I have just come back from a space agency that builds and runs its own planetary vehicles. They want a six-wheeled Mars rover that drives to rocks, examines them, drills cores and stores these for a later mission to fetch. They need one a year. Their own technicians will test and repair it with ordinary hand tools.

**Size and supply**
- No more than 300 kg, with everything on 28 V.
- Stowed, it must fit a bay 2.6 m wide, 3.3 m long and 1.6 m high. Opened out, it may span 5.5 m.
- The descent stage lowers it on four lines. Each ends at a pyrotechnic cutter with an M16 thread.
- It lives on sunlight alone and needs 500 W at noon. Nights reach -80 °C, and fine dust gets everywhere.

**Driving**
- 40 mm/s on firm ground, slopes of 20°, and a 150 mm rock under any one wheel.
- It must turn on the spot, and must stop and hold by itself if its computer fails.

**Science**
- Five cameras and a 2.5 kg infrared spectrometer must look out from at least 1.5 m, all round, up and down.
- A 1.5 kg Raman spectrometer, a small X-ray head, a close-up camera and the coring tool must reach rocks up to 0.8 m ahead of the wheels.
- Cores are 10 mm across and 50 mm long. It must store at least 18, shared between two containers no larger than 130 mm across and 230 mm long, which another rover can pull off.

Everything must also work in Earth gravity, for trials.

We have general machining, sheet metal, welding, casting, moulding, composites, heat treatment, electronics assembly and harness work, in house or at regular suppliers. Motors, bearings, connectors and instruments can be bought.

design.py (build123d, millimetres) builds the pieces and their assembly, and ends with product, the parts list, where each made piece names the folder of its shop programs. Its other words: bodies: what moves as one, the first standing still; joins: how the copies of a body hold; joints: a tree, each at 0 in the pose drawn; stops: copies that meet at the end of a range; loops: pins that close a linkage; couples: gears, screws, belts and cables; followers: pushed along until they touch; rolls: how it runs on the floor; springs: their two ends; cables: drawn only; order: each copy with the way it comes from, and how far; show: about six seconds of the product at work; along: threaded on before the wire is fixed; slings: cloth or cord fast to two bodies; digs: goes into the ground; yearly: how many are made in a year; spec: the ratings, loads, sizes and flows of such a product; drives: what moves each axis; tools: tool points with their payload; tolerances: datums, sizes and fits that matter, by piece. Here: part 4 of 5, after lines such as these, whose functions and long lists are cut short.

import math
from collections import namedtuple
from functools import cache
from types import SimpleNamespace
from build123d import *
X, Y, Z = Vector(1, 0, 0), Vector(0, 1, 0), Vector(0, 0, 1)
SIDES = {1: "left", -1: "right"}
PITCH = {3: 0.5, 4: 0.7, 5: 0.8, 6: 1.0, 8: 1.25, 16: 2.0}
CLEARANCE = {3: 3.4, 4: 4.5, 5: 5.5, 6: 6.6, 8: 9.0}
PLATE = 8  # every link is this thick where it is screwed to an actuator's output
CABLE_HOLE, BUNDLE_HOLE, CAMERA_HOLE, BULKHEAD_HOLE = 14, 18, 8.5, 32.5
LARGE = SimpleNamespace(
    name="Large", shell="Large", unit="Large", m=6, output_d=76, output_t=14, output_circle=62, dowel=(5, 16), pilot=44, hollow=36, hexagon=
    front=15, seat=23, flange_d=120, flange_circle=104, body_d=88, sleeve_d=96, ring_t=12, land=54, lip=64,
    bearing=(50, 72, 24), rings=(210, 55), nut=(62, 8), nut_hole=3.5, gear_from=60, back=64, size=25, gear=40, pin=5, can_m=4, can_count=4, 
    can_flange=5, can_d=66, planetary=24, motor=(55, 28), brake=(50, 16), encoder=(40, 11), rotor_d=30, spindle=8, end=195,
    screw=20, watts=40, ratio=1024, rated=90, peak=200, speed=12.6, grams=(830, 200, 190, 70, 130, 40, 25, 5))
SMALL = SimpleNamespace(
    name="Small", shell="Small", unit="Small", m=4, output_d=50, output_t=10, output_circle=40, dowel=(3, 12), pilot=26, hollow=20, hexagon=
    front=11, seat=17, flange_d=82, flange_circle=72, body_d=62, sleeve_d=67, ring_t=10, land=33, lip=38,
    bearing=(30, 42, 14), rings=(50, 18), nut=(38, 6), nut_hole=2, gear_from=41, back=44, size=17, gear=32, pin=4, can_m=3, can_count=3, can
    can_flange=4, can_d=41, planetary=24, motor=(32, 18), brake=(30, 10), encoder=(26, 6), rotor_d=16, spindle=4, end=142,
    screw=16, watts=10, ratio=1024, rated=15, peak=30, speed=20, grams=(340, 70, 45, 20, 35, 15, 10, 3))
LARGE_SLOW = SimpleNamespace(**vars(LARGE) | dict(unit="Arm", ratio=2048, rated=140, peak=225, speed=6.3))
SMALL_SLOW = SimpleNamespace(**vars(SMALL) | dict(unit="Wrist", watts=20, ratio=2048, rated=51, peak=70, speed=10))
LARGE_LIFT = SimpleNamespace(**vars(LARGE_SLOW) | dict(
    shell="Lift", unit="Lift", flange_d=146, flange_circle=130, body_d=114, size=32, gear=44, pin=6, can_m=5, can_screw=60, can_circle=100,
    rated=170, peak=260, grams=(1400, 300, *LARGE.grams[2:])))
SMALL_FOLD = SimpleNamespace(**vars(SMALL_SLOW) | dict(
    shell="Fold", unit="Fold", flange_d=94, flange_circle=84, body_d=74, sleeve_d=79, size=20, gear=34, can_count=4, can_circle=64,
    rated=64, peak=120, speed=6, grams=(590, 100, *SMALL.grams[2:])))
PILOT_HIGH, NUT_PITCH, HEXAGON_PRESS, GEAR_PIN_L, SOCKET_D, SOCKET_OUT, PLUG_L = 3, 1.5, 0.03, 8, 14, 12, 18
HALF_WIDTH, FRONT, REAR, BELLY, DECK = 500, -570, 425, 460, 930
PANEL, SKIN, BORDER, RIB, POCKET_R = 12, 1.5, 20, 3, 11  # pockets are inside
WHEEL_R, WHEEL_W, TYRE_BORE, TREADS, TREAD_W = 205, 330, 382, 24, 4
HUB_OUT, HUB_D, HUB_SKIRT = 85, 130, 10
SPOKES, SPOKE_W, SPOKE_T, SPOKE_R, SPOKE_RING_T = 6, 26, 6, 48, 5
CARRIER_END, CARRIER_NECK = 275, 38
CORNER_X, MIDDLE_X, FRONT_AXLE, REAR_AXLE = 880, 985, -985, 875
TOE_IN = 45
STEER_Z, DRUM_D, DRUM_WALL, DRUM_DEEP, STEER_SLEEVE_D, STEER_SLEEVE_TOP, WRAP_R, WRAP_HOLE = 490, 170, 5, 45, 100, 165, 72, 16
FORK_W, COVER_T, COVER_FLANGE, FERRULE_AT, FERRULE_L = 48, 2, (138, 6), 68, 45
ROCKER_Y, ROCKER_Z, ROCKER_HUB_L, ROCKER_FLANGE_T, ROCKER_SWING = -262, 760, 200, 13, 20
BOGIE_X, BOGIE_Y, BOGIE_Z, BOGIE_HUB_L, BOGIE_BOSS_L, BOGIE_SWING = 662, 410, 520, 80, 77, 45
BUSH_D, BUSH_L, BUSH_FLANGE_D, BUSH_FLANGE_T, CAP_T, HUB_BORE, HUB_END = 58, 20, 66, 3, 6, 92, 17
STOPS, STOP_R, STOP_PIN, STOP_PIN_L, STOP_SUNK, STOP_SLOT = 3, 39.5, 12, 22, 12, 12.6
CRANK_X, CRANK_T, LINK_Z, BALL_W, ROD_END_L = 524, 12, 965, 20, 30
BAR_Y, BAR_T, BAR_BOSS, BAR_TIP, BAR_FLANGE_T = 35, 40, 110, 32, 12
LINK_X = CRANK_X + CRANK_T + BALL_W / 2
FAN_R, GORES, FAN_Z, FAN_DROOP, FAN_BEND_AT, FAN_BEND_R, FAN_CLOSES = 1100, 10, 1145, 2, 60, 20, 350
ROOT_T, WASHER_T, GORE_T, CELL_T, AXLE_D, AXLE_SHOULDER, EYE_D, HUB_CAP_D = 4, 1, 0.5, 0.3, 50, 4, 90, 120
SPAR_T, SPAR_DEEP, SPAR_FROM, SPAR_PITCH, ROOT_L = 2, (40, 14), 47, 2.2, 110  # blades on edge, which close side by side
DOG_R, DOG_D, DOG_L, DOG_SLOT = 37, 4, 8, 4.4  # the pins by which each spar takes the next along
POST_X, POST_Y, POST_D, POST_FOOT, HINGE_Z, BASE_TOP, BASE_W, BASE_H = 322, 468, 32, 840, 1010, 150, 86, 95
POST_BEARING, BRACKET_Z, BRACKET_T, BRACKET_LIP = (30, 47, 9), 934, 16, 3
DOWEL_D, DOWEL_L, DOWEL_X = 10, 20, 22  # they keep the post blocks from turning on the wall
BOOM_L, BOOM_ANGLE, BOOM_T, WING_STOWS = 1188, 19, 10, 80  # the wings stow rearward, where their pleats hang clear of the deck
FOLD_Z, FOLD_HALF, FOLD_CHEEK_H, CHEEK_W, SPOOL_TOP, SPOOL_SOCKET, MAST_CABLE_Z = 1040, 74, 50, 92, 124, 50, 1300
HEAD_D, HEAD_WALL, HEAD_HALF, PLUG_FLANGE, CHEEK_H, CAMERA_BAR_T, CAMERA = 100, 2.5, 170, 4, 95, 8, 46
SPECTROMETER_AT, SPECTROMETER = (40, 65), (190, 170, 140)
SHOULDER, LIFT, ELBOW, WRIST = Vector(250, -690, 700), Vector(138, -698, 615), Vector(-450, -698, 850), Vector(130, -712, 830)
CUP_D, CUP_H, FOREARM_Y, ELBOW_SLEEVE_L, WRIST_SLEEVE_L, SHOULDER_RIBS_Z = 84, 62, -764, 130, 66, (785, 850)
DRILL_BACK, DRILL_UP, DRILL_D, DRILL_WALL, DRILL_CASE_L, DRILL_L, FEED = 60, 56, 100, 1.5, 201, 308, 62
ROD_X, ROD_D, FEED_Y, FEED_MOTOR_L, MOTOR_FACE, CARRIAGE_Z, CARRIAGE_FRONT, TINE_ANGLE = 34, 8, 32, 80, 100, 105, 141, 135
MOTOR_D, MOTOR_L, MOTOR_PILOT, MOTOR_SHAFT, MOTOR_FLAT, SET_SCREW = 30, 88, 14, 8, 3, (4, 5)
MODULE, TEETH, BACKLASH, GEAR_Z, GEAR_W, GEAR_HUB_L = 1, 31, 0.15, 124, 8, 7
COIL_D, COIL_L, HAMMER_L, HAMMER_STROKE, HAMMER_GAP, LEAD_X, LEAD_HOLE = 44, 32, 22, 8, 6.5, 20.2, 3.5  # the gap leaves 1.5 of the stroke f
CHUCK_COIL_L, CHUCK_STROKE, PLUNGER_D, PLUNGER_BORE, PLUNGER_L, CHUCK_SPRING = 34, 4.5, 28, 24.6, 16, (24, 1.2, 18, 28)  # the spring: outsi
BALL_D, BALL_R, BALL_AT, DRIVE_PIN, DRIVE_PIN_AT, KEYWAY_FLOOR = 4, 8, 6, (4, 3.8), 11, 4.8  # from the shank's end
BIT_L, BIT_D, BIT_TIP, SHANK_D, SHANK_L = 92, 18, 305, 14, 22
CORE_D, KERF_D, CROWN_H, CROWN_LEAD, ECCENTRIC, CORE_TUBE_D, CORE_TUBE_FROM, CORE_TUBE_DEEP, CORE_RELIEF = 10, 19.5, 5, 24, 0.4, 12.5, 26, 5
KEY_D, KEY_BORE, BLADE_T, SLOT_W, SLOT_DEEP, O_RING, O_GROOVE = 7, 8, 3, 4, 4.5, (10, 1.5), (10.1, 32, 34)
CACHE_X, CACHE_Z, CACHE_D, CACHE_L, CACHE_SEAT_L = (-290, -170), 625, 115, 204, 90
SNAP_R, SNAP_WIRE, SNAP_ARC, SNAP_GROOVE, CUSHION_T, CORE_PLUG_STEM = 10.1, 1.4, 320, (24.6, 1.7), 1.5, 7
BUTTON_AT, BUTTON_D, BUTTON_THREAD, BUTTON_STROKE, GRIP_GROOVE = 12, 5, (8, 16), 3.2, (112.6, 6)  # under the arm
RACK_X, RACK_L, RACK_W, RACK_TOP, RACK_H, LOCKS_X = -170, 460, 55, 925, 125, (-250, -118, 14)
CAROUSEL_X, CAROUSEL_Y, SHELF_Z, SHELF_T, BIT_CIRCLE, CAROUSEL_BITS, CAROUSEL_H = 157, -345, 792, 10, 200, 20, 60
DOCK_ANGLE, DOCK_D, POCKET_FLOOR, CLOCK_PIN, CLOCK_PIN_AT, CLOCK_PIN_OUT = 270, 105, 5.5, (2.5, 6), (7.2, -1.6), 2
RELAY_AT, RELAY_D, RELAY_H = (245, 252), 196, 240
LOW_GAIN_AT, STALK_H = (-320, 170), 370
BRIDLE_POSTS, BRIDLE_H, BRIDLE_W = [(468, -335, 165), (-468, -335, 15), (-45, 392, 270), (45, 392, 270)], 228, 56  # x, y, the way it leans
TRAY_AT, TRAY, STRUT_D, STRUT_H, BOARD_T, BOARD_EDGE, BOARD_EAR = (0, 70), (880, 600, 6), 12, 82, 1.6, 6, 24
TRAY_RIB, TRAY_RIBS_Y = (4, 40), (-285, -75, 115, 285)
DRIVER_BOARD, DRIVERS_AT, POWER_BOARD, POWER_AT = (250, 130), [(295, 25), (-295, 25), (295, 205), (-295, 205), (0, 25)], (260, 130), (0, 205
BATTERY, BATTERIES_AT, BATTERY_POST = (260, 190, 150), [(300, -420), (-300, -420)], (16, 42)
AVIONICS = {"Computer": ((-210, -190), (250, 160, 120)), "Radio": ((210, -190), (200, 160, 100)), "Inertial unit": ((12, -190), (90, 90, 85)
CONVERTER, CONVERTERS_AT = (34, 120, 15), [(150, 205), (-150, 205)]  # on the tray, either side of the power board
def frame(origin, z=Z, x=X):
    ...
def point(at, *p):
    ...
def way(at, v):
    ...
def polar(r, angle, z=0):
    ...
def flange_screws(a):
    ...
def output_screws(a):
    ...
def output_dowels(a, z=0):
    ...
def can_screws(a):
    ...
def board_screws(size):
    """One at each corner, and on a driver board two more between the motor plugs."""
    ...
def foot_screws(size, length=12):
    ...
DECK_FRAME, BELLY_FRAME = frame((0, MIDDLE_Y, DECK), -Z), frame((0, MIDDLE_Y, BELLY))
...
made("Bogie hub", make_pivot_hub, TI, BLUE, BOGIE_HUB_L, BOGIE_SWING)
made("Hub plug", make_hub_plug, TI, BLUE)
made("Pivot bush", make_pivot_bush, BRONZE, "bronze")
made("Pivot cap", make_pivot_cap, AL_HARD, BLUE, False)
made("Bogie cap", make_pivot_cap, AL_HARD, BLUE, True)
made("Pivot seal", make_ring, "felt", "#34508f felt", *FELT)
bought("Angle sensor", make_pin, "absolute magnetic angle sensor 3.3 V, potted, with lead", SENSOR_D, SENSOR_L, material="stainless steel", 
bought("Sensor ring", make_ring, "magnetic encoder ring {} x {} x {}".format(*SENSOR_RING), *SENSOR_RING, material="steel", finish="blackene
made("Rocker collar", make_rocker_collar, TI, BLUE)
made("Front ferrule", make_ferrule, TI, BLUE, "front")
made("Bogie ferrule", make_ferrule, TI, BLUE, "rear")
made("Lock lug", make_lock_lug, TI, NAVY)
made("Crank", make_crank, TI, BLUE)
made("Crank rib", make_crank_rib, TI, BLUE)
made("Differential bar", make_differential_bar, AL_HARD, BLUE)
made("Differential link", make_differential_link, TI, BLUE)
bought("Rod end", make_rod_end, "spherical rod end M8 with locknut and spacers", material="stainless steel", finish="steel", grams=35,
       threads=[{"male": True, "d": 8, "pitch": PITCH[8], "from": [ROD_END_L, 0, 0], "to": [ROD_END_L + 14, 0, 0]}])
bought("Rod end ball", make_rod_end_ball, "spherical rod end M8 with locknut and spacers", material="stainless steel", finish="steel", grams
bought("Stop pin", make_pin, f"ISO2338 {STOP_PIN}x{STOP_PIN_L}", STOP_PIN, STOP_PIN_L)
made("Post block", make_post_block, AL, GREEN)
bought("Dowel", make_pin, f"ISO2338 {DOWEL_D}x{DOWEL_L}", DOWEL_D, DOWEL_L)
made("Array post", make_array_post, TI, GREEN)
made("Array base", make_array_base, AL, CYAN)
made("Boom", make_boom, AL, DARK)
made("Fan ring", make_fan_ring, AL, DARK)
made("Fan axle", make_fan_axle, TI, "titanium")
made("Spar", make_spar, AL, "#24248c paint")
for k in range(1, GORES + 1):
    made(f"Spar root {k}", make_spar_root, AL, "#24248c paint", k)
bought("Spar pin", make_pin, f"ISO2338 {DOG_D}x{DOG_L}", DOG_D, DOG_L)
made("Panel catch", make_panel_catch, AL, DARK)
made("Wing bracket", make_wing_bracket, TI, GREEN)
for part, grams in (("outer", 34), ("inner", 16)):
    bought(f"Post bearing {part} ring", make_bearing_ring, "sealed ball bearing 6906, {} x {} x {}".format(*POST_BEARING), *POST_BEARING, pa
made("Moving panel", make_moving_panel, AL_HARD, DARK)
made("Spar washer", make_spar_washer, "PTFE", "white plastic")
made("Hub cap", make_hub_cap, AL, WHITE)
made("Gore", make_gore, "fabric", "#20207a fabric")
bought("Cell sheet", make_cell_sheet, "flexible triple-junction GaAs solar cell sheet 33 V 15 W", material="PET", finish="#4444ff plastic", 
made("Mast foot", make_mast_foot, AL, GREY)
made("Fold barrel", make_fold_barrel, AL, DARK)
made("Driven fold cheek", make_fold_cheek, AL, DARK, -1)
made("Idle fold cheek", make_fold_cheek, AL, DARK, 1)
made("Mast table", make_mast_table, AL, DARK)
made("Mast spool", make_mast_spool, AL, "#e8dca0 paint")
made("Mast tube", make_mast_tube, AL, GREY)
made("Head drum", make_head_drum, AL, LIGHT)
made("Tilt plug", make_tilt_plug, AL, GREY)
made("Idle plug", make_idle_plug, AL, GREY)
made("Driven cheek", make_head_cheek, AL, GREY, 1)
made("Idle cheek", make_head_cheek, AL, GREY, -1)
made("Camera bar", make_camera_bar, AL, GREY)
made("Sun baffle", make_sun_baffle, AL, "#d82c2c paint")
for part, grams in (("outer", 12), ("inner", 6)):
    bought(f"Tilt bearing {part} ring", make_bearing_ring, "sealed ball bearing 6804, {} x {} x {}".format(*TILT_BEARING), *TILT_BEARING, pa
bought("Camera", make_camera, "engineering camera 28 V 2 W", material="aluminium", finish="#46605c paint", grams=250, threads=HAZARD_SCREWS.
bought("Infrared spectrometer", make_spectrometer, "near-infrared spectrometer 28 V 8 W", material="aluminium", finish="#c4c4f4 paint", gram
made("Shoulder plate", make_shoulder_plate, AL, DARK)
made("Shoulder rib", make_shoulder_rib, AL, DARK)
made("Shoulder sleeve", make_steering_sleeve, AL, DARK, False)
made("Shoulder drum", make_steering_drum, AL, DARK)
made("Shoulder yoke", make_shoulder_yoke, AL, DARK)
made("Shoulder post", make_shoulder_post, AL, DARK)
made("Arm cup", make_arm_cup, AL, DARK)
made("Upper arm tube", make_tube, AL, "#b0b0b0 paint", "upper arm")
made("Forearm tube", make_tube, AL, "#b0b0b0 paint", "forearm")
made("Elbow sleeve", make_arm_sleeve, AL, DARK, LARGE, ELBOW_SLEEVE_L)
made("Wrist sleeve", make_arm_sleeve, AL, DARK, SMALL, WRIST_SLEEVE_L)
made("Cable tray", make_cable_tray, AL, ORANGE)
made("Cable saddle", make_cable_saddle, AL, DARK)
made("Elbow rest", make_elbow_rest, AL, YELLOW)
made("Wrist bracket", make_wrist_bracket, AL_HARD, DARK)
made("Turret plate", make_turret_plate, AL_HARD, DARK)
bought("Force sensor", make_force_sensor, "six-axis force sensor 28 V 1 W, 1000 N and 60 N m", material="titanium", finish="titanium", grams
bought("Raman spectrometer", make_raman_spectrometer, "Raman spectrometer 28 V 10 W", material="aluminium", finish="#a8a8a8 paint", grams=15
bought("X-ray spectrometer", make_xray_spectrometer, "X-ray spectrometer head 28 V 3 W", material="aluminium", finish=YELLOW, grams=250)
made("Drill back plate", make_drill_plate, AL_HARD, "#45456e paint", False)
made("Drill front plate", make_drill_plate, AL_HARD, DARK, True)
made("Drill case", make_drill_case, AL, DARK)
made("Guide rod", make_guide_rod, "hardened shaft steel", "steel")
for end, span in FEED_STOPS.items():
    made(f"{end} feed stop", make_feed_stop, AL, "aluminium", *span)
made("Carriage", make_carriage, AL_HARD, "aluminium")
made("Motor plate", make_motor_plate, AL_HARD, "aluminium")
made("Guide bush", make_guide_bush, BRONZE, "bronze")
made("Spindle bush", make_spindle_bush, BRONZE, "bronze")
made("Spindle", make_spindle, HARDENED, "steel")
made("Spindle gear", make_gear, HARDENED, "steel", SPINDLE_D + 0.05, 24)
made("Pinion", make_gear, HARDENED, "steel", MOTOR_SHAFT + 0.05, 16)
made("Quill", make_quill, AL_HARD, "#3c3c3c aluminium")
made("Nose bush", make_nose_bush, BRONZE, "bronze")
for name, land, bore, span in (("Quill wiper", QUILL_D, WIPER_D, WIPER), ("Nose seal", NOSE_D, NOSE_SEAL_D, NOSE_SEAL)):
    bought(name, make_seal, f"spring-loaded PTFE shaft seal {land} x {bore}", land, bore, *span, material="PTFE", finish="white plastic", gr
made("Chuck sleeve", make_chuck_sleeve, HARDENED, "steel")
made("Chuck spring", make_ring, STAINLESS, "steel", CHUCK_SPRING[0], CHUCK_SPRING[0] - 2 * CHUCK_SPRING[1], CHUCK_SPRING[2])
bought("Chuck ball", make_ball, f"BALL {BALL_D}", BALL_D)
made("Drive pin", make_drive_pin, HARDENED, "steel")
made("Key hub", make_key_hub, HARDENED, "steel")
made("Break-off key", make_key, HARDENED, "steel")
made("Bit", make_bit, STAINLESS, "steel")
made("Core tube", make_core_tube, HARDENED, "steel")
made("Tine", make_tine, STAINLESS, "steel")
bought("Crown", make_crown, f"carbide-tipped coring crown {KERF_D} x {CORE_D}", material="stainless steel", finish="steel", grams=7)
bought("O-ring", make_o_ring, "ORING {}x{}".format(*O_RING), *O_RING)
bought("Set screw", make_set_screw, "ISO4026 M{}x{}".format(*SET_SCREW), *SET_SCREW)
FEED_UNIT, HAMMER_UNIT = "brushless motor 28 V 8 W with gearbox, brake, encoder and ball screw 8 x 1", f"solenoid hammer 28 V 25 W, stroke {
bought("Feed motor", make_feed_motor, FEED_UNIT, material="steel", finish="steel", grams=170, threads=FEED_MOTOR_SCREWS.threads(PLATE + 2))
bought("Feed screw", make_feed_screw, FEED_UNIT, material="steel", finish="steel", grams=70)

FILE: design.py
bought("Feed nut", make_feed_nut, FEED_UNIT, material="steel", finish="steel", grams=35)
for name, length in (("Spindle", GEAR_Z + GEAR_W - MOTOR_FACE), ("Break-off", KEY_SCREW_Z + 3 - MOTOR_FACE)):
    unit = f"brushless motor 28 V 70 W with gearbox for 200 rpm and encoder, shaft {MOTOR_SHAFT} x {length} with flat"
    bought(f"{name} motor", make_drill_motor, unit, material="steel", finish="steel", grams=340, threads=MOTOR_SCREWS.threads(CARRIAGE_Z - MOTOR_FACE))
    bought(f"{name} motor shaft", make_drill_motor_shaft, unit, length, material="steel", finish="steel", grams=(length + 20) * 2 // 5)
bought("Hammer coil", make_hammer_coil, HAMMER_UNIT, material="copper", finish="copper", grams=160)
bought("Hammer", make_hammer, HAMMER_UNIT, material="steel", finish="steel", grams=95)
CHUCK_UNIT = f"pull solenoid 28 V 15 W with hollow plunger, stroke {CHUCK_STROKE}"
bought("Chuck coil", make_chuck_coil, CHUCK_UNIT, material="copper", finish="copper", grams=220)
bought("Chuck plunger", make_ring, CHUCK_UNIT, PLUNGER_D, PLUNGER_BORE, PLUNGER_L, material="steel", finish="steel", grams=18)

made("Lock beam", make_lock_beam, AL, DARK)
made("Turret lock", make_turret_lock, AL, LIGHT)
made("Carousel", make_carousel, AL, "aluminium")
made("Carousel shelf", make_carousel_shelf, AL, "aluminium")
bought("Clocking pin", make_pin, "ISO2338 {}x{}".format(*CLOCK_PIN), *CLOCK_PIN)
made("Bit keeper", make_bit_keeper, AL, "aluminium")
made("Dust flap", make_dust_flap, "silicone", "#d4d4d4 rubber")
made("Cache seat", make_cache_seat, AL, DARK)
made("Cache canister", make_cache_canister, AL, CREAM)
made("Snap ring", make_snap_ring, "stainless spring steel 301", "steel")
made("Ring cushion", make_ring, "foam", "grey foam", SNAP_GROOVE[0], 2 * SNAP_R + SNAP_WIRE, CUSHION_T)
made("Core plug", make_core_plug, "PTFE", "white plastic")
RELEASE_UNIT = f"spring plunger M{BUTTON_THREAD[0]} with pin {BUTTON_D}, stroke {BUTTON_STROKE}, 15 N"
bought("Release plunger", make_release_plunger, RELEASE_UNIT, material="stainless steel", finish="steel", grams=4,
       threads=[{"male": True, "d": BUTTON_THREAD[0], "pitch": PITCH[BUTTON_THREAD[0]], "from": [0, 0, 0], "to": [0, 0, -BUTTON_THREAD[1]]}])
bought("Release button", make_release_button, RELEASE_UNIT, material="stainless steel", finish="steel", grams=1.5)
made("Cache flap", make_cache_flap, "silicone", "#f4f2c0 rubber")

made("Radome", make_radome, "PC", "clear")
made("Radome cap", make_radome_cap, "phenolic laminate", "#e8d040 paint")
made("Antenna stalk", make_antenna_stalk, AL, YELLOW)
made("Bridle post", make_bridle_post, AL_HARD, NAVY)
made("Bridle guide", make_bridle_guide, AL, "#d08850 paint")
made("Landing cup", make_landing_cup, AL, LIGHT)
made("Calibration target", make_calibration_target, AL, "#c060c0 paint")
made("Mast cradle", make_cradle, AL, GREY)
made("Head rest", make_head_rest, AL, LIGHT)
made("Bar lock", make_bar_lock, AL, NAVY)
bought("Relay antenna", make_relay_antenna, "UHF quadrifilar helix antenna", material="copper", finish="copper", grams=600)
bought("Low-gain antenna", make_low_gain_antenna, "X-band low-gain antenna", material="aluminium", finish=DARK, grams=250, threads=[{"male": True, "d": 8, "pitch": PITCH[8], "from": [0, 0, 0], "to": [0, 0, -12]}])
for name, sold_as, finish in (("Bridle cutter", "pyrotechnic cable cutter", "#f0b070 paint"), ("Pin puller", "pyrotechnic pin puller", NAVY)):
    bought(name, make_bridle_cutter, sold_as, material="stainless steel", finish=finish, grams=300,
           threads=[{"male": True, "d": PYRO_THREAD[0], "pitch": PITCH[PYRO_THREAD[0]], "from": [0, 0, 0], "to": [0, 0, -PYRO_THREAD[1]]}])

thread = lambda male, d, start, end: {"male": male, "d": d, "pitch": 1, "from": [0, 0, start], "to": [0, 0, end]}
bought("Bulkhead socket", make_bulkhead_socket, "sealed jam-nut socket, keyed, 128-way", material="aluminium", finish="#606858 paint", grams=50, threads=[thread(True, 32, 6, -2), thread(True, 28, 18, 6)])
bought("Bulkhead nut", make_bulkhead_nut, "jam nut M32 x 1", material="aluminium", finish="#606858 paint", grams=5, threads=[thread(False, 32, 0, 4)])
for name, sold_as in (("Bulkhead plug", "sealed plug with coupling nut, keyed, 128-way"), ("Arming plug", "arming plug with coupling nut, keyed, bridged for 2 x 30 A")):
    bought(name, make_bulkhead_plug, sold_as, material="aluminium", finish="#606858 paint", grams=45, threads=[thread(False, 28, 8, 18)])
GROMMETS = {"Camera": (CAMERA_HOLE, 3), "Cable": (CABLE_HOLE, 5), "Bundle": (BUNDLE_HOLE, 13.5)}
for kind, (hole, bore) in GROMMETS.items():
    bought(f"{kind} grommet", make_grommet, f"slit silicone cable grommet {hole} x {bore}", hole, bore, material="silicone rubber", finish="black rubber", grams=round(hole ** 2 / 120, 1))
made("Tray", make_tray, AL, "aluminium")
made("Tray rib", make_tray_rib, AL, "aluminium")
made("Strut", make_strut, TI, "titanium")
made("Battery post", make_ring, "phenolic laminate", "#a87828 plastic", BATTERY_POST[0], CLEARANCE[5], BATTERY_POST[1])
bought("Heater", make_heater, "film heater 28 V 30 W with thermostat at 5 C and thermal fuse", material="aluminium", finish="#c87820 paint", grams=20)
made("Driver board", make_board, "FR4", "green", DRIVER_BOARD)
made("Power board", make_board, "FR4", "green", POWER_BOARD)
bought("Array converter", make_converter, "solar converter 300 W with maximum power point tracking and reverse blocking, 33 V in, 28 V out", material="aluminium", finish="aluminium", grams=150)
bought("Battery", make_box, "lithium-ion battery pack 28 V 30 Ah in aluminium case, with protection circuit, thermistor and cold-charge cut-off", BATTERY, material="aluminium", finish="aluminium", grams=9000)
for name, sold_as, grams in (("Computer", "flight computer 28 V 15 W with watchdog", 5000), ("Radio", "UHF and X-band transceiver 28 V 25 W", 3000), ("Inertial unit", "inertial measurement unit 28 V 12 W", 750)):
    bought(name, make_box, sold_as, AVIONICS[name][1], material="aluminium", finish="gold", grams=grams)


# ---------------------------------------------------------------- putting it together

places, bodies = {}, {"body": []}
joins, joints, couples, followers, drives, stops, loops, slings, springs, wheels, cables = ([] for _ in range(11))
sockets, gores = {}, {}


def put(name, at, body="body"):
    places.setdefault(name, []).append(at)
    copy = f"{name}-{len(places[name])}"
    bodies.setdefault(body, []).append(copy)
    return copy


def step(copies, start=Z, travel=100):
    return {"put": [copies] if isinstance(copies, str) else list(copies), "from": start.normalized(), "travel": travel}


def group(name, steps, start=Z, travel=300):
    return [{"group": name, "steps": steps}, step("@" + name, start, travel)]


def screw(screws, at=Location(), body="body"):
    name = f"{'Countersunk screw' if screws.sunk else 'Screw'} M{screws.m}x{screws.length}"
    if name not in pieces:
        bought(name, make_screw, f"{'ISO10642' if screws.sunk else 'ISO4762'} M{screws.m}x{screws.length}", screws.m, screws.length, screws.sunk)
    there = screws.placed(at)
    return step([put(name, Location(Plane(origin=p, z_dir=-there.along)), body) for p in there.heads], -there.along, screws.length + 2)


def join(kind, first, *others):
    joins.extend([first, other, kind] for other in others)


def grommets(wall, kind, mouths, outward, deep=PANEL, body="body"):
    copies_ = [put(f"{kind} grommet", Location(Plane(origin=p - outward * deep, z_dir=outward)), body) for p in mouths]
    join("press", wall, *copies_)
    return step(copies_, -outward, 20)


def bulkhead(name):
    """The socket goes in with its wall; the plug is screwed on once its limb is mounted."""
    at = BULKHEADS[name]
    return [step(put("Bulkhead socket", at), -way(at, Z), 40), step(put("Bulkhead nut", at), way(at, Z), 25)]


def plug_in(name, plug="Bulkhead plug", travel=14):
    return [step(put(plug, BULKHEADS[name]), way(BULKHEADS[name], Z), travel)]


def lined(wall, name, at):
    foam = put(name, at)
    join("glue", wall, foam)
    return step(foam, way(at, Z), 100)


def hinge(name, on, moves, at, swing=None, **more):
    joints.append({"name": name, "type": "hinge", "on": on, "moves": moves, "at": at.position, "axis": way(at, Z), **({"range": list(swing)} if swing else {}), **more})


def slide(name, on, moves, at, axis, travel, **more):
    joints.append({"name": name, "type": "slide", "on": on, "moves": moves, "at": at.position, "axis": axis, "range": [0, travel], **more})


def actuator(a, name, at, on, moves, swing=None, case_moves=False, can=None, seat=None, **more):
    """Builds an actuator aside and screws it into its seat, which may be turned against its output; it drives the joint of that name."""
    output_at, at = at, seat or at
    case, output, rotor, axis = *((moves, on) if case_moves else (on, moves)), f"{name} rotor", way(at, Z)
    part = lambda kind, body=case, where=at: put(f"{a.unit if kind in GEARMOTOR else a.name} {kind}", where, body)
    race = at * Pos(0, 0, -a.seat - a.bearing[2])
    housing, seal, rings = put(f"{a.shell} housing", at, case), part("seal"), [part("bearing outer ring", case, race), part("bearing inner ring", output, race)]
    unit = [part("gear case"), part("gear carrier", output, output_at), part("stator"), part("rotor", rotor), part("brake"), part("encoder"), part("output encoder"), part("heater")]
    shaft, dowels = part("output shaft", output, output_at), [part("dowel", output, output_at * Pos(p)) for p in output_dowels(a, -a.dowel[1] / 2)]
    plug = put("Motor plug", at * Pos(0, 0, -a.end - SOCKET_OUT), case)
    steps = [step(housing), step(rings, -axis, a.back), step(seal, axis, 20), step(shaft, axis, a.back + 10), step(dowels, axis, 20), step(part("locknut", output), -axis, a.back),
             step(part("spacer"), -axis, a.back), step(unit, -axis, a.back), step(put(can or f"{a.shell} can", at, case), -axis, a.end), screw(can_screws(a), at, case), step(plug, -axis, 15)]
    join("press", housing, seal)
    join("press", shaft, unit[1], *dowels)
    join("snap", unit[5], plug)
    hinge(name, on, moves, at, swing, **more)
    hinge(rotor, case, rotor, at)
    couples.append({"follows": rotor, "drive": name, "ratio": -a.ratio if case_moves else a.ratio, "between": [unit[3], unit[1]], "unit": True})
    drives.append({"joint": name, "by": unit[2:4], "rated": a.rated, "peak": a.peak, "speed": a.speed, "brake": True})
    sockets[name] = (case, point(at, 0, 0, -a.end - SOCKET_OUT - PLUG_L), -axis)
    return [*group(f"{name} actuator", steps, axis, a.end + SOCKET_OUT + 60), screw(flange_screws(a), at, case)]


def wheel(name, centre, outward, on):
    """The drive in its carrier, and the wheel on the drive."""
    at = frame(centre + outward * HUB_OUT, outward, Z)
    rim = at * Location((0, 0, -HUB_OUT), (0, 0, 180 / TREADS))
    hub, spoke_ring, tyre = put("Wheel hub", at, name), put("Spoke ring", rim, name), put("Tyre", rim, name)
    spokes = [put("Spoke", rim * Rot(0, 0, 360 * k / SPOKES) * frame((HUB_D / 2, 0, HUB_OUT + 6), -Y), name) for k in range(SPOKES)]
    for spoke in spokes:
        join("weld", spoke, hub, spoke_ring)  # TIG
    wheels.append([name, tyre])
    spider = group(f"{name} spokes", [step(spoke_ring), step(spokes, outward), step(hub, outward)], outward, 200)
    return [*actuator(LARGE, name, at, on, name, can="Mobility can"), *group(f"{name} with tyre", [step(tyre), *spider, screw(TYRE_SCREWS, rim, name)], outward, 400), screw(output_screws(LARGE), at, name)]


def corner_frame(s, y):
    return frame((s * CORNER_X, y, STEER_Z), -Z, polar(1, 90 + s * (90 - TOE_IN * (y < 0))))


def wrap_start(s, y):
    """Where the wheel's cable enters a steering drum, from where it leaves."""
    return 90 * s * (y < 0)


def sleeve_frame(s, y):
    return corner_frame(s, y) * Rot(0, 0, wrap_start(s, y) - 90)


def corner(s, end, y, on):
    """Steering actuator, fork and wheel."""
    name, at = f"{SIDES[s]} {end}", corner_frame(s, y)
    body, inward, centre = f"{name} fork", way(at, X), Vector(s * CORNER_X, y, WHEEL_R)
    drum, fork = put("Steering drum", at, body), put("Steering fork", frame(centre, inward.cross(Z), inward), body)
    carrier = put("Wheel carrier", frame(centre - inward * HUB_OUT, -inward, Z), body)
    join("weld", fork, drum, carrier)
    straight = -s * TOE_IN * (y < 0)
    steps = actuator(LARGE, f"{name} steering", at, on, body, (straight - 90, straight + 90), can="Mobility can")
    steps += [*group(body, [step(fork), step(drum, -inward), step(carrier, -inward)], -Z, 120), screw(output_screws(LARGE), at, body)]
    for half, screws in COVER_SCREWS.items():
        cover = sleeve_frame(s, y) * frame((0, 0, -DRUM_DEEP - 2 - COVER_T / 2), Z * half, X * half)
        aside = max(way(cover, Y), way(cover, -Y), key=lambda v: s * v.X)
        steps += [{"put": [put("Wrap cover", cover, on)], "path": [way(cover, X) * 90, aside * 250]}, screw(screws, sleeve_frame(s, y), on)]
    return steps + wheel(f"{name} wheel", centre, -inward, body)


def bushes(hub, at, length, body, plugged=True, sensed=None):
    """A hub's two bushes, a felt seal on each face, and on the face that is sensed the angle sensor's ring."""
    faces, outward = [at * frame((0, 0, BUSH_FLANGE_T), -Z), at * Pos(0, 0, length + BUSH_FLANGE_T)], way(at, Z)
    pair = [put("Pivot bush", at, body), put("Pivot bush", at * frame((0, 0, length + 2 * BUSH_FLANGE_T), -Z), body)]
    outer = put("Hub plug", faces[1], body) if plugged else hub
    if plugged:
        join("weld", hub, outer)
    steps = [step(outer, outward, 40)] * plugged
    for k, (seat, bush, face) in enumerate(zip((hub, outer), pair, faces)):
        rings = [put(name, face, body) for name in ["Pivot seal"] + ["Sensor ring"] * (k == sensed)]
        join("press", seat, bush)
        join("glue", seat, *rings)
        steps += [step(bush, way(face, Z), 40), step(rings, way(face, Z), 20)]
    return steps


def angle_sensor(holder, at, body):
    sensor = put("Angle sensor", at, body)
    join("glue", holder, sensor)
    return step(sensor, way(at, Z), 20)


def cap(at, length, body, bogie=False):
    end = at * cap_frame(length)
    cover = put("Bogie cap" if bogie else "Pivot cap", end, body)
    return [step(cover, way(at, Z), 30), screw(CAP_SCREWS, end, body), *([angle_sensor(cover, end * Pos(STOP_R, 0), body)] if bogie else [])]


def stop_pins(name, pivot, hub, at, swing, body):
    pins = [put("Stop pin", at * Pos(p - Z * STOP_SUNK), body) for p in STOP_PINS]
    join("press", pivot, *pins)
    stops.extend({"joint": name, "at": angle, "between": [hub, pins[0]]} for angle in (-swing, swing))
    return step(pins, way(at, Z), 30)


def on_top(tube, s, distance):
    """A place on the upper side of a tube: x along it, z away from it."""
    at = tube_frame(tube, s)
    along = way(at, X)
    up = (Z - along * along.Z).normalized()
    return frame(point(at, distance, 0, 0) + up * tube.d / 2, up, along)


def lug(tube, copy, s, distance, body):
    at = on_top(tube, s, distance)
    eye = put("Lock lug", at * Rot(90, 0, 0), body)
    join("weld", copy, eye)
    return step(eye, way(at, Z), 60)

def ferrules(name, tube, copy, s, body):
    """One at each end of a tube; they go on before its far hub."""
    at, starts = tube_frame(TUBES[tube], s), (FERRULE_AT + 8, tube_length(TUBES[tube]) - FERRULE_AT - FERRULE_L)
    pair = [put(name, at * frame((x, 0, 0), X, Y), body) for x in starts]
    join("weld", copy, *pair)
    return [step(ferrule, way(at, X), tube_length(TUBES[tube]) - x) for ferrule, x in zip(pair, starts)]


def suspension(s):
    side, out = SIDES[s], X * s
    rocker, bogie, at, knee = f"{side} rocker", f"{side} bogie", ROCKER_FRAME[s], BOGIE_FRAME[s]
    lie = {name: tube_frame(TUBES[name], s) for name in ("front", "rocker", "middle", "rear")}
    run = {name: way(f, X) for name, f in lie.items()}
    pivot = put("Rocker pivot", at)
    hub, front, back = put("Rocker hub", at, rocker), put(f"{side.title()} front tube", lie["front"], rocker), put("Rocker tube", lie["rocker"], rocker)
    crank, collar = put("Crank", frame((s * CRANK_X, ROCKER_Y, ROCKER_Z), out, Z), rocker), put("Rocker collar", lie["rocker"] * frame((64, 0, 0), X, Y), rocker)
    front_sleeve, knee_pivot = put("Steering sleeve", sleeve_frame(s, FRONT_AXLE), rocker), put("Bogie pivot", knee, rocker)
    rib = put("Crank rib", frame((s * (CRANK_X + CRANK_T), ROCKER_Y, ROCKER_Z), Y * s, Z), rocker)
    join("weld", rib, crank, hub)
    join("weld", hub, front, back, crank)  # TIG under argon, as are all the titanium welds
    join("weld", back, collar, knee_pivot)
    join("weld", front, front_sleeve)
    steps = [*group(f"{side} pivot", [step(pivot), stop_pins(rocker, pivot, hub, at, ROCKER_SWING, "body")], out, 60), screw(PIVOT_SCREWS, at)]
    steps += group(rocker, [step(hub), step(crank), step(rib), step(front, run["front"]), *ferrules("Front ferrule", "front", front, s, rocker),
                            step(back, run["rocker"]), step(collar, run["rocker"], 700), step(knee_pivot, run["rocker"]),
                            step(front_sleeve, run["front"], 200), lug(TUBES["front"], front, s, 580, rocker), lug(TUBES["rocker"], back, s, 245, rocker),
                            *bushes(hub, at, ROCKER_HUB_L, rocker)], out, 260) + cap(at, ROCKER_HUB_L, "body")
    knee_hub, middle, rear = put("Bogie hub", knee, bogie), put("Middle tube", lie["middle"], bogie), put(f"{side.title()} rear tube", lie["rear"], bogie)
    axle = frame((s * (MIDDLE_X + HUB_OUT), 0, WHEEL_R), out, Z)
    stub, carrier = put("Axle stub", axle * Pos(0, 0, -CARRIER_END), bogie), put("Wheel carrier", axle, bogie)
    rear_sleeve = put("Steering sleeve", sleeve_frame(s, REAR_AXLE), bogie)
    join("weld", knee_hub, middle, rear)
    join("weld", stub, middle, carrier)
    join("weld", rear, rear_sleeve)
    steps += [stop_pins(bogie, knee_pivot, knee_hub, knee, BOGIE_SWING, rocker),
              *group(bogie, [step(knee_hub), step(middle, run["middle"]), *ferrules("Bogie ferrule", "middle", middle, s, bogie), step(stub, run["middle"]), step(carrier, out),
                             step(rear, run["rear"]), *ferrules("Bogie ferrule", "rear", rear, s, bogie), step(rear_sleeve, run["rear"], 200),
                             lug(TUBES["middle"], middle, s, 378, bogie), *bushes(knee_hub, knee, BOGIE_HUB_L, bogie, sensed=1)], out, 140), *cap(knee, BOGIE_HUB_L, rocker, True)]
    hinge(rocker, "body", rocker, at, (-ROCKER_SWING, ROCKER_SWING), holds_by="load")
    hinge(bogie, rocker, bogie, knee, (-BOGIE_SWING, BOGIE_SWING), holds_by="load")
    return steps + corner(s, "front", FRONT_AXLE, rocker) + corner(s, "rear", REAR_AXLE, bogie) + wheel(f"{side} middle wheel", Vector(s * MIDDLE_X, 0, WHEEL_R), out, bogie) + plug_in(f"{side} wheels")


def differential():
    """The bar on the deck and its two links: as one rocker rises, the other falls, so the bar's sensor reads both."""
    bar = put("Differential bar", BAR_FRAME, "bar")
    steps = group("bar", [step(bar), *bushes(bar, BAR_FRAME, BAR_T, "bar", False, sensed=0)], Z, 120) + cap(BAR_FRAME, BAR_T, "body")
    hinge("differential", "body", "bar", BAR_FRAME, (-8, 8))
    for s, side in SIDES.items():
        body, ahead, behind = f"{side} link", frame((s * LINK_X, ROCKER_Y, LINK_Z), X * s, Y), frame((s * LINK_X, BAR_Y, LINK_Z), Z, -Y)
        link = put("Differential link", frame((s * LINK_X, ROCKER_Y + ROD_END_L, LINK_Z), Y), body)
        ends = [step([put("Rod end", at, body), put("Rod end ball", at, held)], -way(at, X), 30) for at, held in ((ahead, f"{side} rocker"), (behind, "bar"))]
        steps += [*group(body, [step(link), *ends], X * s, 60), screw(CRANK_SCREW, frame((s * CRANK_X, ROCKER_Y, ROCKER_Z), X * s, Z), f"{side} rocker")]
        joints.append({"name": body, "type": "ball", "on": f"{side} rocker", "moves": body, "at": ahead.position, "axis": X * s, "range": {"tilt": [-8, 8], "lean": [-8, 8], "turn": [-25, 25]}})
        loops.append({"between": [body, "bar"], "at": behind.position, "axis": Z, "type": "ball"})
    return steps + [screw(BAR_SCREWS, BAR_FRAME, "bar")]


def hinge_frame(s):
    return frame((s * POST_X, POST_Y, HINGE_Z), -Z)


def fan_frame(s):
    out = polar(1, 90 - s * (90 - BOOM_ANGLE))
    return frame(Vector(s * POST_X, POST_Y, FAN_Z) + out * BOOM_L, Z, -out)


def gore_frame(k):
    """In the fan: at the point where a gore's two edges meet. One edge lies on a spar; the other climbs to the side of the next, which stands a level higher."""
    near, far = (spar_offset(n) - SPAR_T / 2 for n in (k, k + 1))
    x, y = (near - far) / 2 / math.sin(HALF_GORE), (near + far) / 2 / math.cos(HALF_GORE)
    rise_ = (FAN_BEND_AT - x * math.cos(HALF_GORE) + y * math.sin(HALF_GORE)) * math.tan(math.radians(FAN_DROOP))
    return Rot(0, 0, 360 * (k + 0.5) / GORES) * Location((x, y, spar_level(k) + ROOT_T + rise_), (0, math.degrees(GORE_TILT), 0)) * Location((0, 0, 0), (1, -GORE_SPREAD, 0), GORE_CLIMB)


def array(s):
    """The hub's drive turns the last spar; after 35 degrees its slot takes the next spar's pin along, and so on, both ways. The two fans are alike."""
    side, at = SIDES[s], fan_frame(s)
    wing, fan, inward = f"{side} wing", f"{side} fan", way(at, X)
    foot, low = hinge_frame(s), at * BRACKET_FRAME
    closed = lambda k: (-FAN_CLOSES * k / GORES, 0)
    base, boom, ring_ = put("Array base", frame(foot.position, -Z, inward), wing), put("Boom", at * BOOM_FRAME, wing), put("Fan ring", at, wing)
    catch, post, bracket = put("Panel catch", at * frame((BOOM_END - CATCH_T, 0, CATCH_Z), X, Y), wing), put("Array post", foot), put("Wing bracket", low, wing)
    bearing = [put(f"Post bearing {part} ring", low * Pos(0, 0, BRACKET_T - BRACKET_LIP - POST_BEARING[2]), body) for part, body in (("outer", wing), ("inner", "body"))]
    join("weld", boom, base, ring_)
    join("weld", base, catch)
    join("press", bracket, bearing[0])
    join("press", post, bearing[1])
    steps = [step(boom), step(base, inward), step(ring_, -inward), step(catch),
             *actuator(SMALL_SLOW, f"{side} array hinge", foot, "body", wing, sorted((0, -s * WING_STOWS)), case_moves=True, seat=frame(foot.position, -Z, inward), after={fan: -FAN_CLOSES}),
             step(post, -Z), screw(output_screws(SMALL), foot), *group(f"{side} wing bracket", [step(bracket), step(bearing, -Z, 20)], -Z, 130), screw(BRACKET_SCREWS, low, wing),
             *actuator(SMALL, fan, at, wing, fan, closed(GORES)), step(put("Fan axle", at, fan))]
    owners = [wing, *[f"{side} spar {k}" for k in range(1, GORES)], fan]
    seats = [at * Location((0, 0, spar_level(k)), (0, 0, 360 * k / GORES)) for k in range(GORES + 1)]
    tips = [point(seat, FAN_R + 1, spar_offset(k), droop(FAN_R) - SPAR_DEEP[1] / 2) for k, seat in enumerate(seats)]
    spars, dog = [boom], None
    for k in range(1, GORES + 1):
        root, spar, flat = put(f"Spar root {k}", seats[k], owners[k]), put("Spar", seats[k] * frame((0, spar_offset(k), 0), -Y), owners[k]), at * gore_frame(k - 1)
        gore, cells = put("Gore", flat, owners[k]), [put("Cell sheet", flat * Location((0, 0, GORE_T + CELL_T / 2), (over, 0, 0)), owners[k]) for over in (0, 180)]
        join("weld", root, spar)
        join("glue", gore, spars[-1], spar, *cells)  # silicone
        spars.append(spar)
        gores.setdefault(side, []).append((owners[k - 1], owners[k], flat))
        slings.append([gore, owners[k - 1], owners[k]])
        cables.append({"d": 1, "finish": "#20207a fabric", "through": [[owners[n], tips[n], (tips[k - 1] - tips[k]).normalized()] for n in (k, k - 1)]})
        weldment = [step(spar), step(root)]
        if dog:
            followers.insert(0, {"joint": owners[k - 1], "between": [dog, root], "pushed": True})
        if k < GORES:
            dog = put("Spar pin", seats[k] * Pos(polar(DOG_R, dog_angle(k))), owners[k])
            join("press", root, dog)
            hinge(owners[k], wing, owners[k], at, closed(k))
            weldment.append(step(dog, Z, 15))
        steps += [*group(f"{side} gore {k}", [step(gore), step(cells, Z, 20)], Z, 100), *group(f"{side} spar {k}", weldment, Z, 120)]
        steps += [step(put("Spar washer", seats[k] * Pos(0, 0, ROOT_T), owners[k + 1]))] if k < GORES else []
    panel_ = put("Moving panel", at * Pos(0, 0, AXLE_H), fan)
    join("glue", panel_, root, spar)  # epoxy
    steps += [{**step(panel_), "turn": {"at": at.position, "axis": Z, "angle": -2}}, step(put("Hub cap", at, fan)), screw(FAN_SCREWS, at, fan), step(put("Post block", POST_BLOCK_FRAME[s]), -Z)]
    return [*group(wing, steps, Y, 200), screw(POST_SCREWS, POST_BLOCK_FRAME[s]), *plug_in(f"{side} array")]


def idle_cheek(name, stub, at, on, moves):
    cheek, rings = put(name, at, moves), [put("Tilt bearing outer ring", at, moves), put("Tilt bearing inner ring", at, on)]
    join("press", cheek, rings[0])
    join("press", stub, rings[1])
    return group(name.lower(), [step(cheek), step(rings, -way(at, Z), 20)], way(at, Z), 60)


STOWED_HEAD = {"pan": 180, "tilt": -90}


def mast():
    """For launch the head turns round and looks down the mast, which then folds until the head's drum lies on cradle and rest."""
    along, idle = way(HEAD_FRAME, X), HEAD_FRAME * frame((-HEAD_HALF, 0, 0), -X, -Y)
    foot, barrel = put("Mast foot", MAST_FOOT_FRAME), put("Fold barrel", FOLD_FRAME)
    spool, tube = put("Mast spool", PAN_FRAME, "mast"), put("Mast tube", tube_frame(TUBES["mast"]), "mast")
    drum, plugs = put("Head drum", HEAD_FRAME * frame((0, 0, 0), X, Y), "mast"), [put("Tilt plug", TILT_FRAME, "mast"), put("Idle plug", idle, "mast")]
    spectrometer = put("Infrared spectrometer", HEAD_FRAME * SPECTROMETER_FRAME, "head")
    baffle = put("Sun baffle", HEAD_FRAME * SPECTROMETER_FRAME * frame((-SPECTROMETER[0] / 2, 47, 70), -X, Y), "head")
    join("weld", foot, barrel)
    join("weld", tube, drum)
    join("glue", drum, *plugs)
    join("glue", spool, tube)
    join("glue", spectrometer, baffle)
    bar = [step(put("Camera bar", HEAD_FRAME, "head")), step(spectrometer), screw(SPECTROMETER_SCREWS, HEAD_FRAME * SPECTROMETER_FRAME, "head")]
    for at in CAMERA_FRAMES:
        bar += [step(put("Camera", HEAD_FRAME * at, "head"), way(at, Y)), screw(CAMERA_SCREWS, HEAD_FRAME * at, "head")]
    base = [step(foot), step(barrel), *actuator(SMALL_FOLD, "mast fold", FOLD_FRAME, "body", "mast table", (0, 90), after=STOWED_HEAD), step(put("Driven fold cheek", FOLD_FRAME, "mast table"), -along),
            screw(output_screws(SMALL), FOLD_FRAME, "mast table"), *idle_cheek("Idle fold cheek", barrel, HINGE_FRAME * frame((FOLD_HALF, 0, 0), X, Y), "body", "mast table")]
    turntable = [step(spool), *actuator(SMALL, "pan", PAN_FRAME, "mast table", "mast", (-180, 180), case_moves=True), step(put("Mast table", PAN_FRAME, "mast table"), -Z), screw(output_screws(SMALL), PAN_FRAME, "mast table")]
    steps = [*group("mast base", base), screw(MAST_FOOT_SCREWS, MAST_FOOT_FRAME), *plug_in("mast", travel=60), *group("turntable", turntable), *[screw(screws, HINGE_FRAME, "mast table") for screws in TABLE_SCREWS.values()],
             *group("mast", [step(tube), step(drum), step(plugs[0], along), step(plugs[1], -along)], Z, 150), *actuator(SMALL, "tilt", TILT_FRAME, "mast", "head", (-90, 90)),
             step(put("Driven cheek", TILT_FRAME, "head"), along), screw(output_screws(SMALL), TILT_FRAME, "head"), *idle_cheek("Idle cheek", plugs[1], idle, "mast", "head"),
             *group("camera bar", bar + [step(baffle, -along)], Z, 150)]
    return steps + [screw(screws, HEAD_FRAME, "head") for screws in CHEEK_SCREWS.values()]


def bit(at, body, inner, start):
    """A bit with its core tube, whose slot is set in line with the keyway; the O-ring keeps it so until the key turns it."""
    ahead, off = way(at, Z), at * Pos(ECCENTRIC, 0)
    crown, shell, tube = put("Crown", at, body), put("Bit", at, body), put("Core tube", off, inner)
    o_ring = put("O-ring", off * Pos(0, 0, (O_GROOVE[1] + O_GROOVE[2]) / 2), inner)
    join("weld", shell, crown)  # laser
    return [crown, shell, tube], group(shell.lower(), [step(tube), step(o_ring, -ahead, 15), step(shell, -ahead), step(crown, ahead, 20)], start, 110)


def drill():
    """The break-off motor turns with the spindle while it drills, and half a turn against it to part the core."""
    at, ahead, axis, aside = DRILL_FRAME, way(DRILL_FRAME, Z), DRILL_FRAME * SPINDLE_FRAME, DRILL_FRAME * PINION_FRAME
    carriage, bush, guides = put("Carriage", at, "carriage"), put("Spindle bush", at, "carriage"), [put("Guide bush", at * Pos(s * ROD_X, 0), "carriage") for s in SIDES]
    spindle, gear, pinion = put("Spindle", axis, "spindle"), put("Spindle gear", axis, "spindle"), put("Pinion", aside, "pinion")
    motor = [put("Spindle motor", aside, "carriage"), put("Spindle motor shaft", aside, "pinion")]
    breaker, hub, key = [put("Break-off motor", axis, "carriage"), put("Break-off motor shaft", axis, "key")], put("Key hub", axis, "key"), put("Break-off key", axis, "key")
    hammer = [put("Hammer coil", at, "carriage"), put("Hammer", at, "hammer")]
    feed = [put("Feed motor", at, "turret"), put("Feed screw", at, "feed screw"), put("Feed nut", at, "carriage")]
    quill, nose_bush, nose_seal = (put(name, at, "carriage") for name in ("Quill", "Nose bush", "Nose seal"))
    release, lock = [put("Chuck coil", at, "carriage"), put("Chuck plunger", at * Pos(0, 0, PLUNGER_BACK), "chuck")], put("Chuck sleeve", at, "chuck")
    spring, pin = put("Chuck spring", at * Pos(0, 0, SPRING_SEAT), "carriage"), put("Drive pin", axis * frame(DRIVE_PIN_SEAT, X, Y), "spindle")
    balls = [step(put("Chuck ball", axis * Pos(0, s * BALL_R, BALL_Z), "spindle"), way(axis, Y) * s, 10) for s in SIDES]
    cutting, chucking = bit(axis * Pos(0, 0, SHANK_END), "spindle", "core tube", ahead)
    join("press", carriage, bush, *guides)
    join("press", quill, nose_bush, nose_seal)
    join("press", spindle, pin)
    for first, second in ((carriage, hammer[0]), (quill, release[0]), (release[1], lock)):
        join("glue", first, second)  # retaining compound
    slide("feed", "turret", "carriage", at, ahead, FEED)
    slide("hammer", "carriage", "hammer", at, ahead, HAMMER_GAP)
    slide("chuck", "carriage", "chuck", at * Pos(0, 0, BALL_Z), -ahead, CHUCK_STROKE)
    springs.append({"copy": spring, "from": ["carriage", point(at, 0, 0, SPRING_SEAT)], "to": ["chuck", point(at, 0, 0, PLUNGER_BACK)]})
    stops.extend([{"joint": "hammer", "at": HAMMER_GAP, "between": [hammer[1], spindle]}, {"joint": "chuck", "at": 0, "between": [lock, quill]}])
    hinge("feed screw", "turret", "feed screw", at * Pos(0, FEED_Y, FEED_MOTOR_L))
    hinge("spindle", "carriage", "spindle", at * Pos(0, 0, CARRIAGE_FRONT))
    hinge("pinion", "carriage", "pinion", aside * Pos(0, 0, MOTOR_FACE))
    hinge("break-off", "spindle", "key", at * Pos(0, 0, ANVIL), (0, 190))
    hinge("core tube", "spindle", "core tube", axis * Pos(ECCENTRIC, 0, BIT_TIP - BIT_L / 2))
    couples.extend([{"follows": "feed screw", "drive": "feed", "ratio": -360, "between": feed[1:], "unit": True}, {"follows": "pinion", "drive": "spindle", "ratio": -1, "between": [pinion, gear]}])
    followers.append({"joint": "core tube", "between": [cutting[2], key], "pushed": True})
    drives.extend([{"joint": "feed", "by": feed[:2], "rated": 300, "peak": 600, "speed": 2, "brake": True}, {"joint": "spindle", "by": motor, "rated": 2.5, "peak": 5, "speed": 1200},
                   {"joint": "break-off", "by": breaker, "rated": 2.5, "peak": 5, "speed": 1200, "with": "spindle"}, {"joint": "hammer", "by": hammer, "rated": 20, "peak": 50, "speed": 2500},
                   {"joint": "chuck", "by": release, "rated": 15, "peak": 30, "speed": 200}])
    rails = [put("Guide rod", at * Pos(s * ROD_X, 0), "turret") for s in SIDES]
    behind, before = ([put(f"{end} feed stop", at * Pos(s * ROD_X, 0), "turret") for s in SIDES] for end in FEED_STOPS)
    for rail, *ends in zip(rails, behind, before):
        join("glue", rail, *ends)  # retaining compound
    stops.extend({"joint": "feed", "at": end, "between": [guides[0], sleeves[0]]} for end, sleeves in ((0, behind), (FEED, before)))
    set_screw = lambda on, r, z, body: step(put("Set screw", on * frame((r + SET_SCREW[1], 0, z), X, Y), body), way(on, X), 8)
    chuck = [step(quill), step(nose_bush, ahead, 15), step(nose_seal, ahead, 15), step(lock, -ahead), step(spring, -ahead), step(release, -ahead)]
    motors = [step(put("Motor plate", at, "carriage")), step(motor, -ahead, 50), screw(MOTOR_SCREWS, aside, "carriage"), step(breaker, -ahead, 50), screw(MOTOR_SCREWS, axis, "carriage"),
              step(pinion, ahead, 30), set_screw(aside, MOTOR_FLAT, GEAR_SCREW_Z, "pinion"), step(hub, ahead, 30), set_screw(axis, MOTOR_FLAT, KEY_SCREW_Z, "key")]
    back, tines = put("Drill back plate", at, "turret"), [put("Tine", at * Pos(p.X, p.Y, DRILL_FRONT + PLATE), "turret") for p in TINE_SCREWS.heads]
    front, wiper = put("Drill front plate", at, "turret"), put("Quill wiper", at, "turret")
    join("press", front, wiper)
    steps = [step(carriage), step([bush, *guides], ahead, 50), step(hammer, ahead, 30), *group("spindle", [step(spindle), step(pin, way(axis, X), 10)], ahead, 130), step(gear, -ahead, 40),
             set_screw(axis, DIMPLE_R, GEAR_SCREW_Z, "spindle"), step(key, -ahead, 150), *group("drill motors", motors, -ahead, 150), screw(MOTOR_PLATE_SCREWS, at, "carriage"),
             *chucking, *balls, *group("chuck", chuck, ahead, 180), screw(QUILL_SCREWS, at, "carriage"), step(feed, -ahead, 200), screw(FEED_NUT_SCREWS, at, "carriage"), step(rails, ahead, 300), step(behind, -ahead, 130), step(before, ahead, 50),
             *group("drill back", [step(back), grommets(back, "Bundle", [point(at, *DRILL_PORT)], -ahead, PLATE + 2, "turret")], -ahead, 100),
             screw(FEED_MOTOR_SCREWS, at, "turret"), screw(ROD_BACK_SCREWS, at, "turret"), step(put("Drill case", at, "turret"), ahead, 320),
             *group("drill front", [step(front), step(wiper, -ahead, 15), step(tines, ahead, 30), screw(TINE_SCREWS, at, "turret")], ahead, 100), screw(ROD_FRONT_SCREWS, at, "turret"),
             step(put("X-ray spectrometer", at, "turret")), screw(XRAY_SCREWS, at, "turret")]
    return cutting, [*group("drill", steps, Z, 250), screw(DRILL_FOOT_SCREWS, at, "turret")]


def arm():
    plate, sleeve_ = put("Shoulder plate", SHOULDER_PLATE_FRAME), put("Shoulder sleeve", SWING_FRAME * Rot(0, 0, 90))
    ribs = [put("Shoulder rib", Pos(SHOULDER.X, SHOULDER.Y, z)) for z in SHOULDER_RIBS_Z]
    for rib in ribs:
        join("weld", rib, plate, sleeve_)  # TIG, as are all the aluminium welds
    drum, yoke = put("Shoulder drum", SWING_FRAME, "shoulder"), put("Shoulder yoke", LIFT_FRAME, "shoulder")
    join("weld", yoke, drum)
    unstowed = {"arm swing": -90, "elbow": -120}
    steps = [step(sleeve_), step(ribs, X + Y), step(plate, Y), *actuator(LARGE, "arm swing", SWING_FRAME, "body", "shoulder", (-125, 0)),
             *group("shoulder", [step(drum), step(yoke, -Z)], -Z, 120), screw(output_screws(LARGE), SWING_FRAME, "shoulder"),
             step(put("Shoulder post", SHOULDER_POST_FRAME, "shoulder"), Y), screw(SHOULDER_POST_SCREWS, SHOULDER_POST_FRAME, "shoulder"),
             *actuator(LARGE_LIFT, "arm lift", LIFT_FRAME, "shoulder", "upper arm", (-75, 64), after=unstowed | {"elbow": -165})]
    links = {}
    for name, ends in (("upper arm", [("Arm cup", LIFT_FRAME), ("Arm cup", ELBOW_FRAME)]), ("forearm", [("Elbow sleeve", ELBOW_FRAME), ("Wrist sleeve", WRIST_FRAME)])):
        at, top = tube_frame(TUBES[name]), on_top(TUBES[name], 1, tube_length(TUBES[name]) / 2 + 8)
        tube, hubs, tray = put(f"{name.capitalize()} tube", at, name), [put(*end, name) for end in ends], put("Cable tray", top, name)
        saddles = [put("Cable saddle", top * frame((x, 0, 2), X, Y), name) for x in (-140, -20, 100)]
        join("weld", tube, *hubs, tray)
        join("glue", tray, *saddles)
        links[name] = [step(tube), step(hubs[0], -way(at, X)), step(hubs[1], way(at, X)), step(tray, way(top, Z)), step(saddles, way(top, Z), 30)]
    rest = put("Elbow rest", frame(ELBOW + Vector(0, -132, -LARGE.sleeve_d / 2), -Z), "forearm")
    join("weld", hubs[0], rest)
    steps += [*group("upper arm", links["upper arm"], Y, 100), screw(output_screws(LARGE), LIFT_FRAME, "upper arm")]
    forearm = [*links["forearm"], step(rest, -Z), *actuator(LARGE_SLOW, "elbow", ELBOW_FRAME, "upper arm", "forearm", (-295, 0), case_moves=True, after={"arm swing": -90}),
               *actuator(SMALL_SLOW, "wrist", WRIST_FRAME, "forearm", "wrist", (-120, 120), after=unstowed)]
    steps += [*group("forearm", forearm, -Y, 150), screw(output_screws(LARGE), ELBOW_FRAME, "upper arm"), step(put("Wrist bracket", FORCE_FRAME, "wrist"), Y), screw(output_screws(SMALL), WRIST_FRAME, "wrist")]
    base = put("Turret plate", TURRET_FRAME, "turret")
    turret = [step(base), grommets(base, "Bundle", [point(TURRET_FRAME, *TURRET_PORT)], -Z, PLATE, "turret"), step(put("Raman spectrometer", TURRET_FRAME * INSTRUMENT_FRAME, "turret")), screw(INSTRUMENT_SCREWS, TURRET_FRAME * INSTRUMENT_FRAME, "turret"),
              step(put("Camera", TURRET_FRAME * MICROSCOPE_FRAME, "turret")), screw(CAMERA_SCREWS, TURRET_FRAME * MICROSCOPE_FRAME, "turret")]
    steps += [*actuator(SMALL, "turret", FORCE_FRAME, "wrist", "turret", (-185, 185), after=unstowed), step(put("Force sensor", FORCE_FRAME, "turret")), screw(output_screws(SMALL), FORCE_FRAME, "turret"),
              *group("turret", turret), screw(FORCE_SCREWS, TURRET_FRAME, "turret")]
    cutting, fitting = drill()
    return cutting, [*plug_in("arm"), *group("arm", steps + fitting, -Y, 400), screw(SHOULDER_SCREWS, SHOULDER_PLATE_FRAME)]


def fitted(name, at, screws, travel=100):
    return [step(put(name, at), way(at, Z), travel), screw(screws, at)]


def front_wall():
    wall, rack = put("Front wall", FRONT_FRAME), put("Lock beam", RACK_FRAME)
    steps = [step(wall), *bulkhead("arm"), grommets(wall, "Camera", [f.position for f in HAZARD_FRAMES[:2]], -Y), step(rack, -Y), screw(RACK_SCREWS, RACK_FRAME)]
    locks = [put("Turret lock", Pos(x, FRONT - RACK_W / 2, RACK_TOP)) for x in LOCKS_X]
    join("glue", rack, *locks)
    steps.append(step(locks))
    for at in HAZARD_FRAMES[:2]:
        steps += fitted("Camera", at, HAZARD_SCREWS)
    for k, seat in enumerate(CACHE_FRAMES, 1):
        steps += cache_on(seat, f"cache {k}")
    return steps + [lined(wall, "Front lining", above_floor(FRONT_FRAME))]


def cache_on(seat, name):
    at, button = seat * Pos(0, 0, CACHE_SEAT_L), f"{name} button"
    under = at * frame((0, -BUTTON_R, BUTTON_AT), -Y)
    latch = [put("Release plunger", under), put("Release button", under, button)]
    can, flap = put("Cache canister", at, name), put("Cache flap", at * Pos(0, 0, CACHE_L), name)
    plugs, cushions, rings = ([put(piece, at * Pos(p), name) for p in pockets(z)] for piece, z in (
        ("Core plug", POCKET_BOTTOM), ("Ring cushion", SNAP_Z + (SNAP_GROOVE[1] - CUSHION_T) / 2), ("Snap ring", SNAP_Z + SNAP_GROOVE[1] / 2)))
    join("glue", can, flap)
    join("snap", can, *plugs, *rings)
    slide(button, "body", button, under, -way(under, Z), BUTTON_STROKE, holds_by=latch)
    slide(name, "body", name, at, way(at, Z), 30, comes_out=True, after={button: BUTTON_STROKE}, holds_by=[latch[1], can])
    canister = [step(can), step(plugs, -Y, 60), step(cushions, -Y, 60), {"put": rings, "in_place": "opened"}, step(flap, -Y)]  # the rings are wound in
    built, pushed_on = group(name, canister, -Y, 60)
    return [*fitted("Cache seat", seat, CACHE_SCREWS), step(latch, way(under, Z), 25), built, {**pushed_on, "aside": {latch[1]: way(under, Z) * -BUTTON_STROKE}}]

def deck():
    plate, rest, flap = put("Deck", DECK_FRAME), put("Head rest", REST_FRAME), put("Dust flap", DOCK_FRAME)
    radome_cap, antenna, radome = put("Radome cap", RELAY_FRAME * Pos(0, 0, RELAY_H)), put("Relay antenna", RELAY_FRAME), put("Radome", RELAY_FRAME)
    lock, puller = put("Bar lock", LOCK_FRAME), put("Pin puller", LOCK_FRAME * Pos(0, 0, 40))
    keeper, pivot = put("Bit keeper", Pos(CAROUSEL_X, CAROUSEL_Y, DECK - PANEL - 1)), put("Bar pivot", BAR_FRAME)
    join("glue", plate, rest, flap, keeper, antenna)
    join("glue", radome, radome_cap)
    steps = [step(plate), grommets(plate, "Cable", DECK_PORTS, Z), *bulkhead("mast"), step([rest, flap]), step(keeper, -Z),
             step(antenna), step(radome, Z, 300), screw(RELAY_SCREWS, RELAY_FRAME), step(radome_cap),
             *group("bar pivot", [step(pivot), angle_sensor(pivot, BAR_FRAME * frame((0, STOP_R, 0), -Z), "body")]), screw(BAR_PIVOT_SCREWS, BAR_FRAME),
             *fitted("Antenna stalk", STALK_FRAME, STALK_SCREWS), step(put("Low-gain antenna", STALK_FRAME * Pos(0, 0, STALK_H))), *fitted("Calibration target", TARGET_FRAME, PAIR_SCREWS),
             *fitted("Mast cradle", CRADLE_FRAME, PAIR_SCREWS), step(lock), screw(PAIR_SCREWS, LOCK_FRAME), step(puller)]
    for k, at in enumerate(BRIDLE_FRAMES, 1):
        steps += [*group(f"bridle post {k}", [step(put("Bridle post", at)), *fitted("Bridle guide", at * GUIDE_FRAME, GUIDE_SCREWS, 30)]), screw(BRIDLE_SCREWS, at),
                  step(put("Bridle cutter", at * frame((80, 0, BRIDLE_H - 28), X, Y)), way(at, X), 40)]
    for at in CUP_FRAMES:
        steps += fitted("Landing cup", at, CUP_SCREWS)
    return steps


def body():
    belly, tray = put("Belly", BELLY_FRAME), put("Tray", TRAY_FRAME)
    ribs = [put("Tray rib", TRAY_FRAME * frame((0, y + TRAY_RIB[0] / 2, -TRAY_RIB[1] / 2), -Y)) for y in TRAY_RIBS_Y]
    join("weld", tray, *ribs)
    steps = [step(belly), lined(belly, "Floor lining", BELLY_FRAME), step([put("Strut", TRAY_FRAME * Pos(p - Z * STRUT_H)) for p in STRUTS]), screw(STRUT_FOOT_SCREWS, TRAY_FRAME),
             *group("tray", [step(tray), step(ribs, -Z)]), screw(STRUT_TOP_SCREWS, TRAY_FRAME)]
    for name, size, at in boards():
        steps += fitted(name, on_tray(*at), board_screws(size))
    for name, (at, size) in AVIONICS.items():
        steps += fitted(name, on_tray(*at), foot_screws(size), 200)
    for at in CONVERTERS_AT:
        steps += fitted("Array converter", on_tray(*at), CONVERTER_SCREWS)
    warmed = [tray]
    for at in BATTERY_FRAMES:
        warmed.append(put("Battery", at))
        steps += [step([put("Battery post", at * Pos(p.X, p.Y, -BATTERY_POST[1])) for p in BATTERY_SCREWS.heads]), step(warmed[-1], Z, 200), screw(BATTERY_SCREWS, at)]
    for seat, at in zip(warmed, HEATER_FRAMES.values()):
        heater = put("Heater", at)
        join("glue", seat, heater)
        steps.append(step(heater, Z, 200))
    wall = put("Rear wall", REAR_FRAME)
    dowels = [put("Dowel", at * Pos(p - Z * DOWEL_L / 2)) for at in POST_BLOCK_FRAME.values() for p in DOWELS]
    join("press", wall, *dowels)
    rear = [step(wall), step(dowels, Y, 30), *bulkhead("left array"), *bulkhead("right array"), *bulkhead("arming"), grommets(wall, "Camera", [f.position for f in HAZARD_FRAMES[2:]], Y)]
    rear += [s for at in HAZARD_FRAMES[2:] for s in fitted("Camera", at, HAZARD_SCREWS)] + [lined(wall, "Rear lining", above_floor(REAR_FRAME))]
    steps += [*group("front wall", front_wall(), -Y), *group("rear wall", rear, Y)]
    for s, side in SIDES.items():
        wall = put(f"{side.title()} wall", WALL_FRAME[s])
        steps += [*group(f"{side} wall", [step(wall), *bulkhead(f"{side} wheels"), lined(wall, f"{side.title()} lining", above_floor(WALL_FRAME[s]))], X * s, 100), screw(CORNER_SCREWS[s])]
    lid, carousel = put("Lid lining", LID_FRAME), put("Carousel", CAROUSEL_FRAME, "carousel")
    pins = [put("Clocking pin", CAROUSEL_FRAME * at * Pos(*CLOCK_PIN_AT, BIT_L - CLOCK_PIN_OUT), "carousel") for at in bit_frames()]
    join("glue", lid, "Left lining-1", "Right lining-1")
    join("press", carousel, *pins)
    store = [step(put("Carousel shelf", CAROUSEL_FRAME)), *actuator(SMALL, "carousel", CAROUSEL_FRAME, "body", "carousel"), *group("carousel", [step(carousel), step(pins, -Z, 15)]),
             screw(output_screws(SMALL), CAROUSEL_FRAME, "carousel")]
    steps += [screw(BELLY_SCREWS), step(lid, Z, 200), *group("bit store", store, Z, 400), *[screw(screws) for screws in SHELF_SCREWS.values()]]
    for at in bit_frames()[1:]:  # the first is in the drill
        parts, fitting = bit(CAROUSEL_FRAME * at, "carousel", "carousel", Z)
        join("rests", carousel, parts[0])
        steps += fitting
    return steps + [*group("deck", deck()), screw(DECK_SCREWS)]
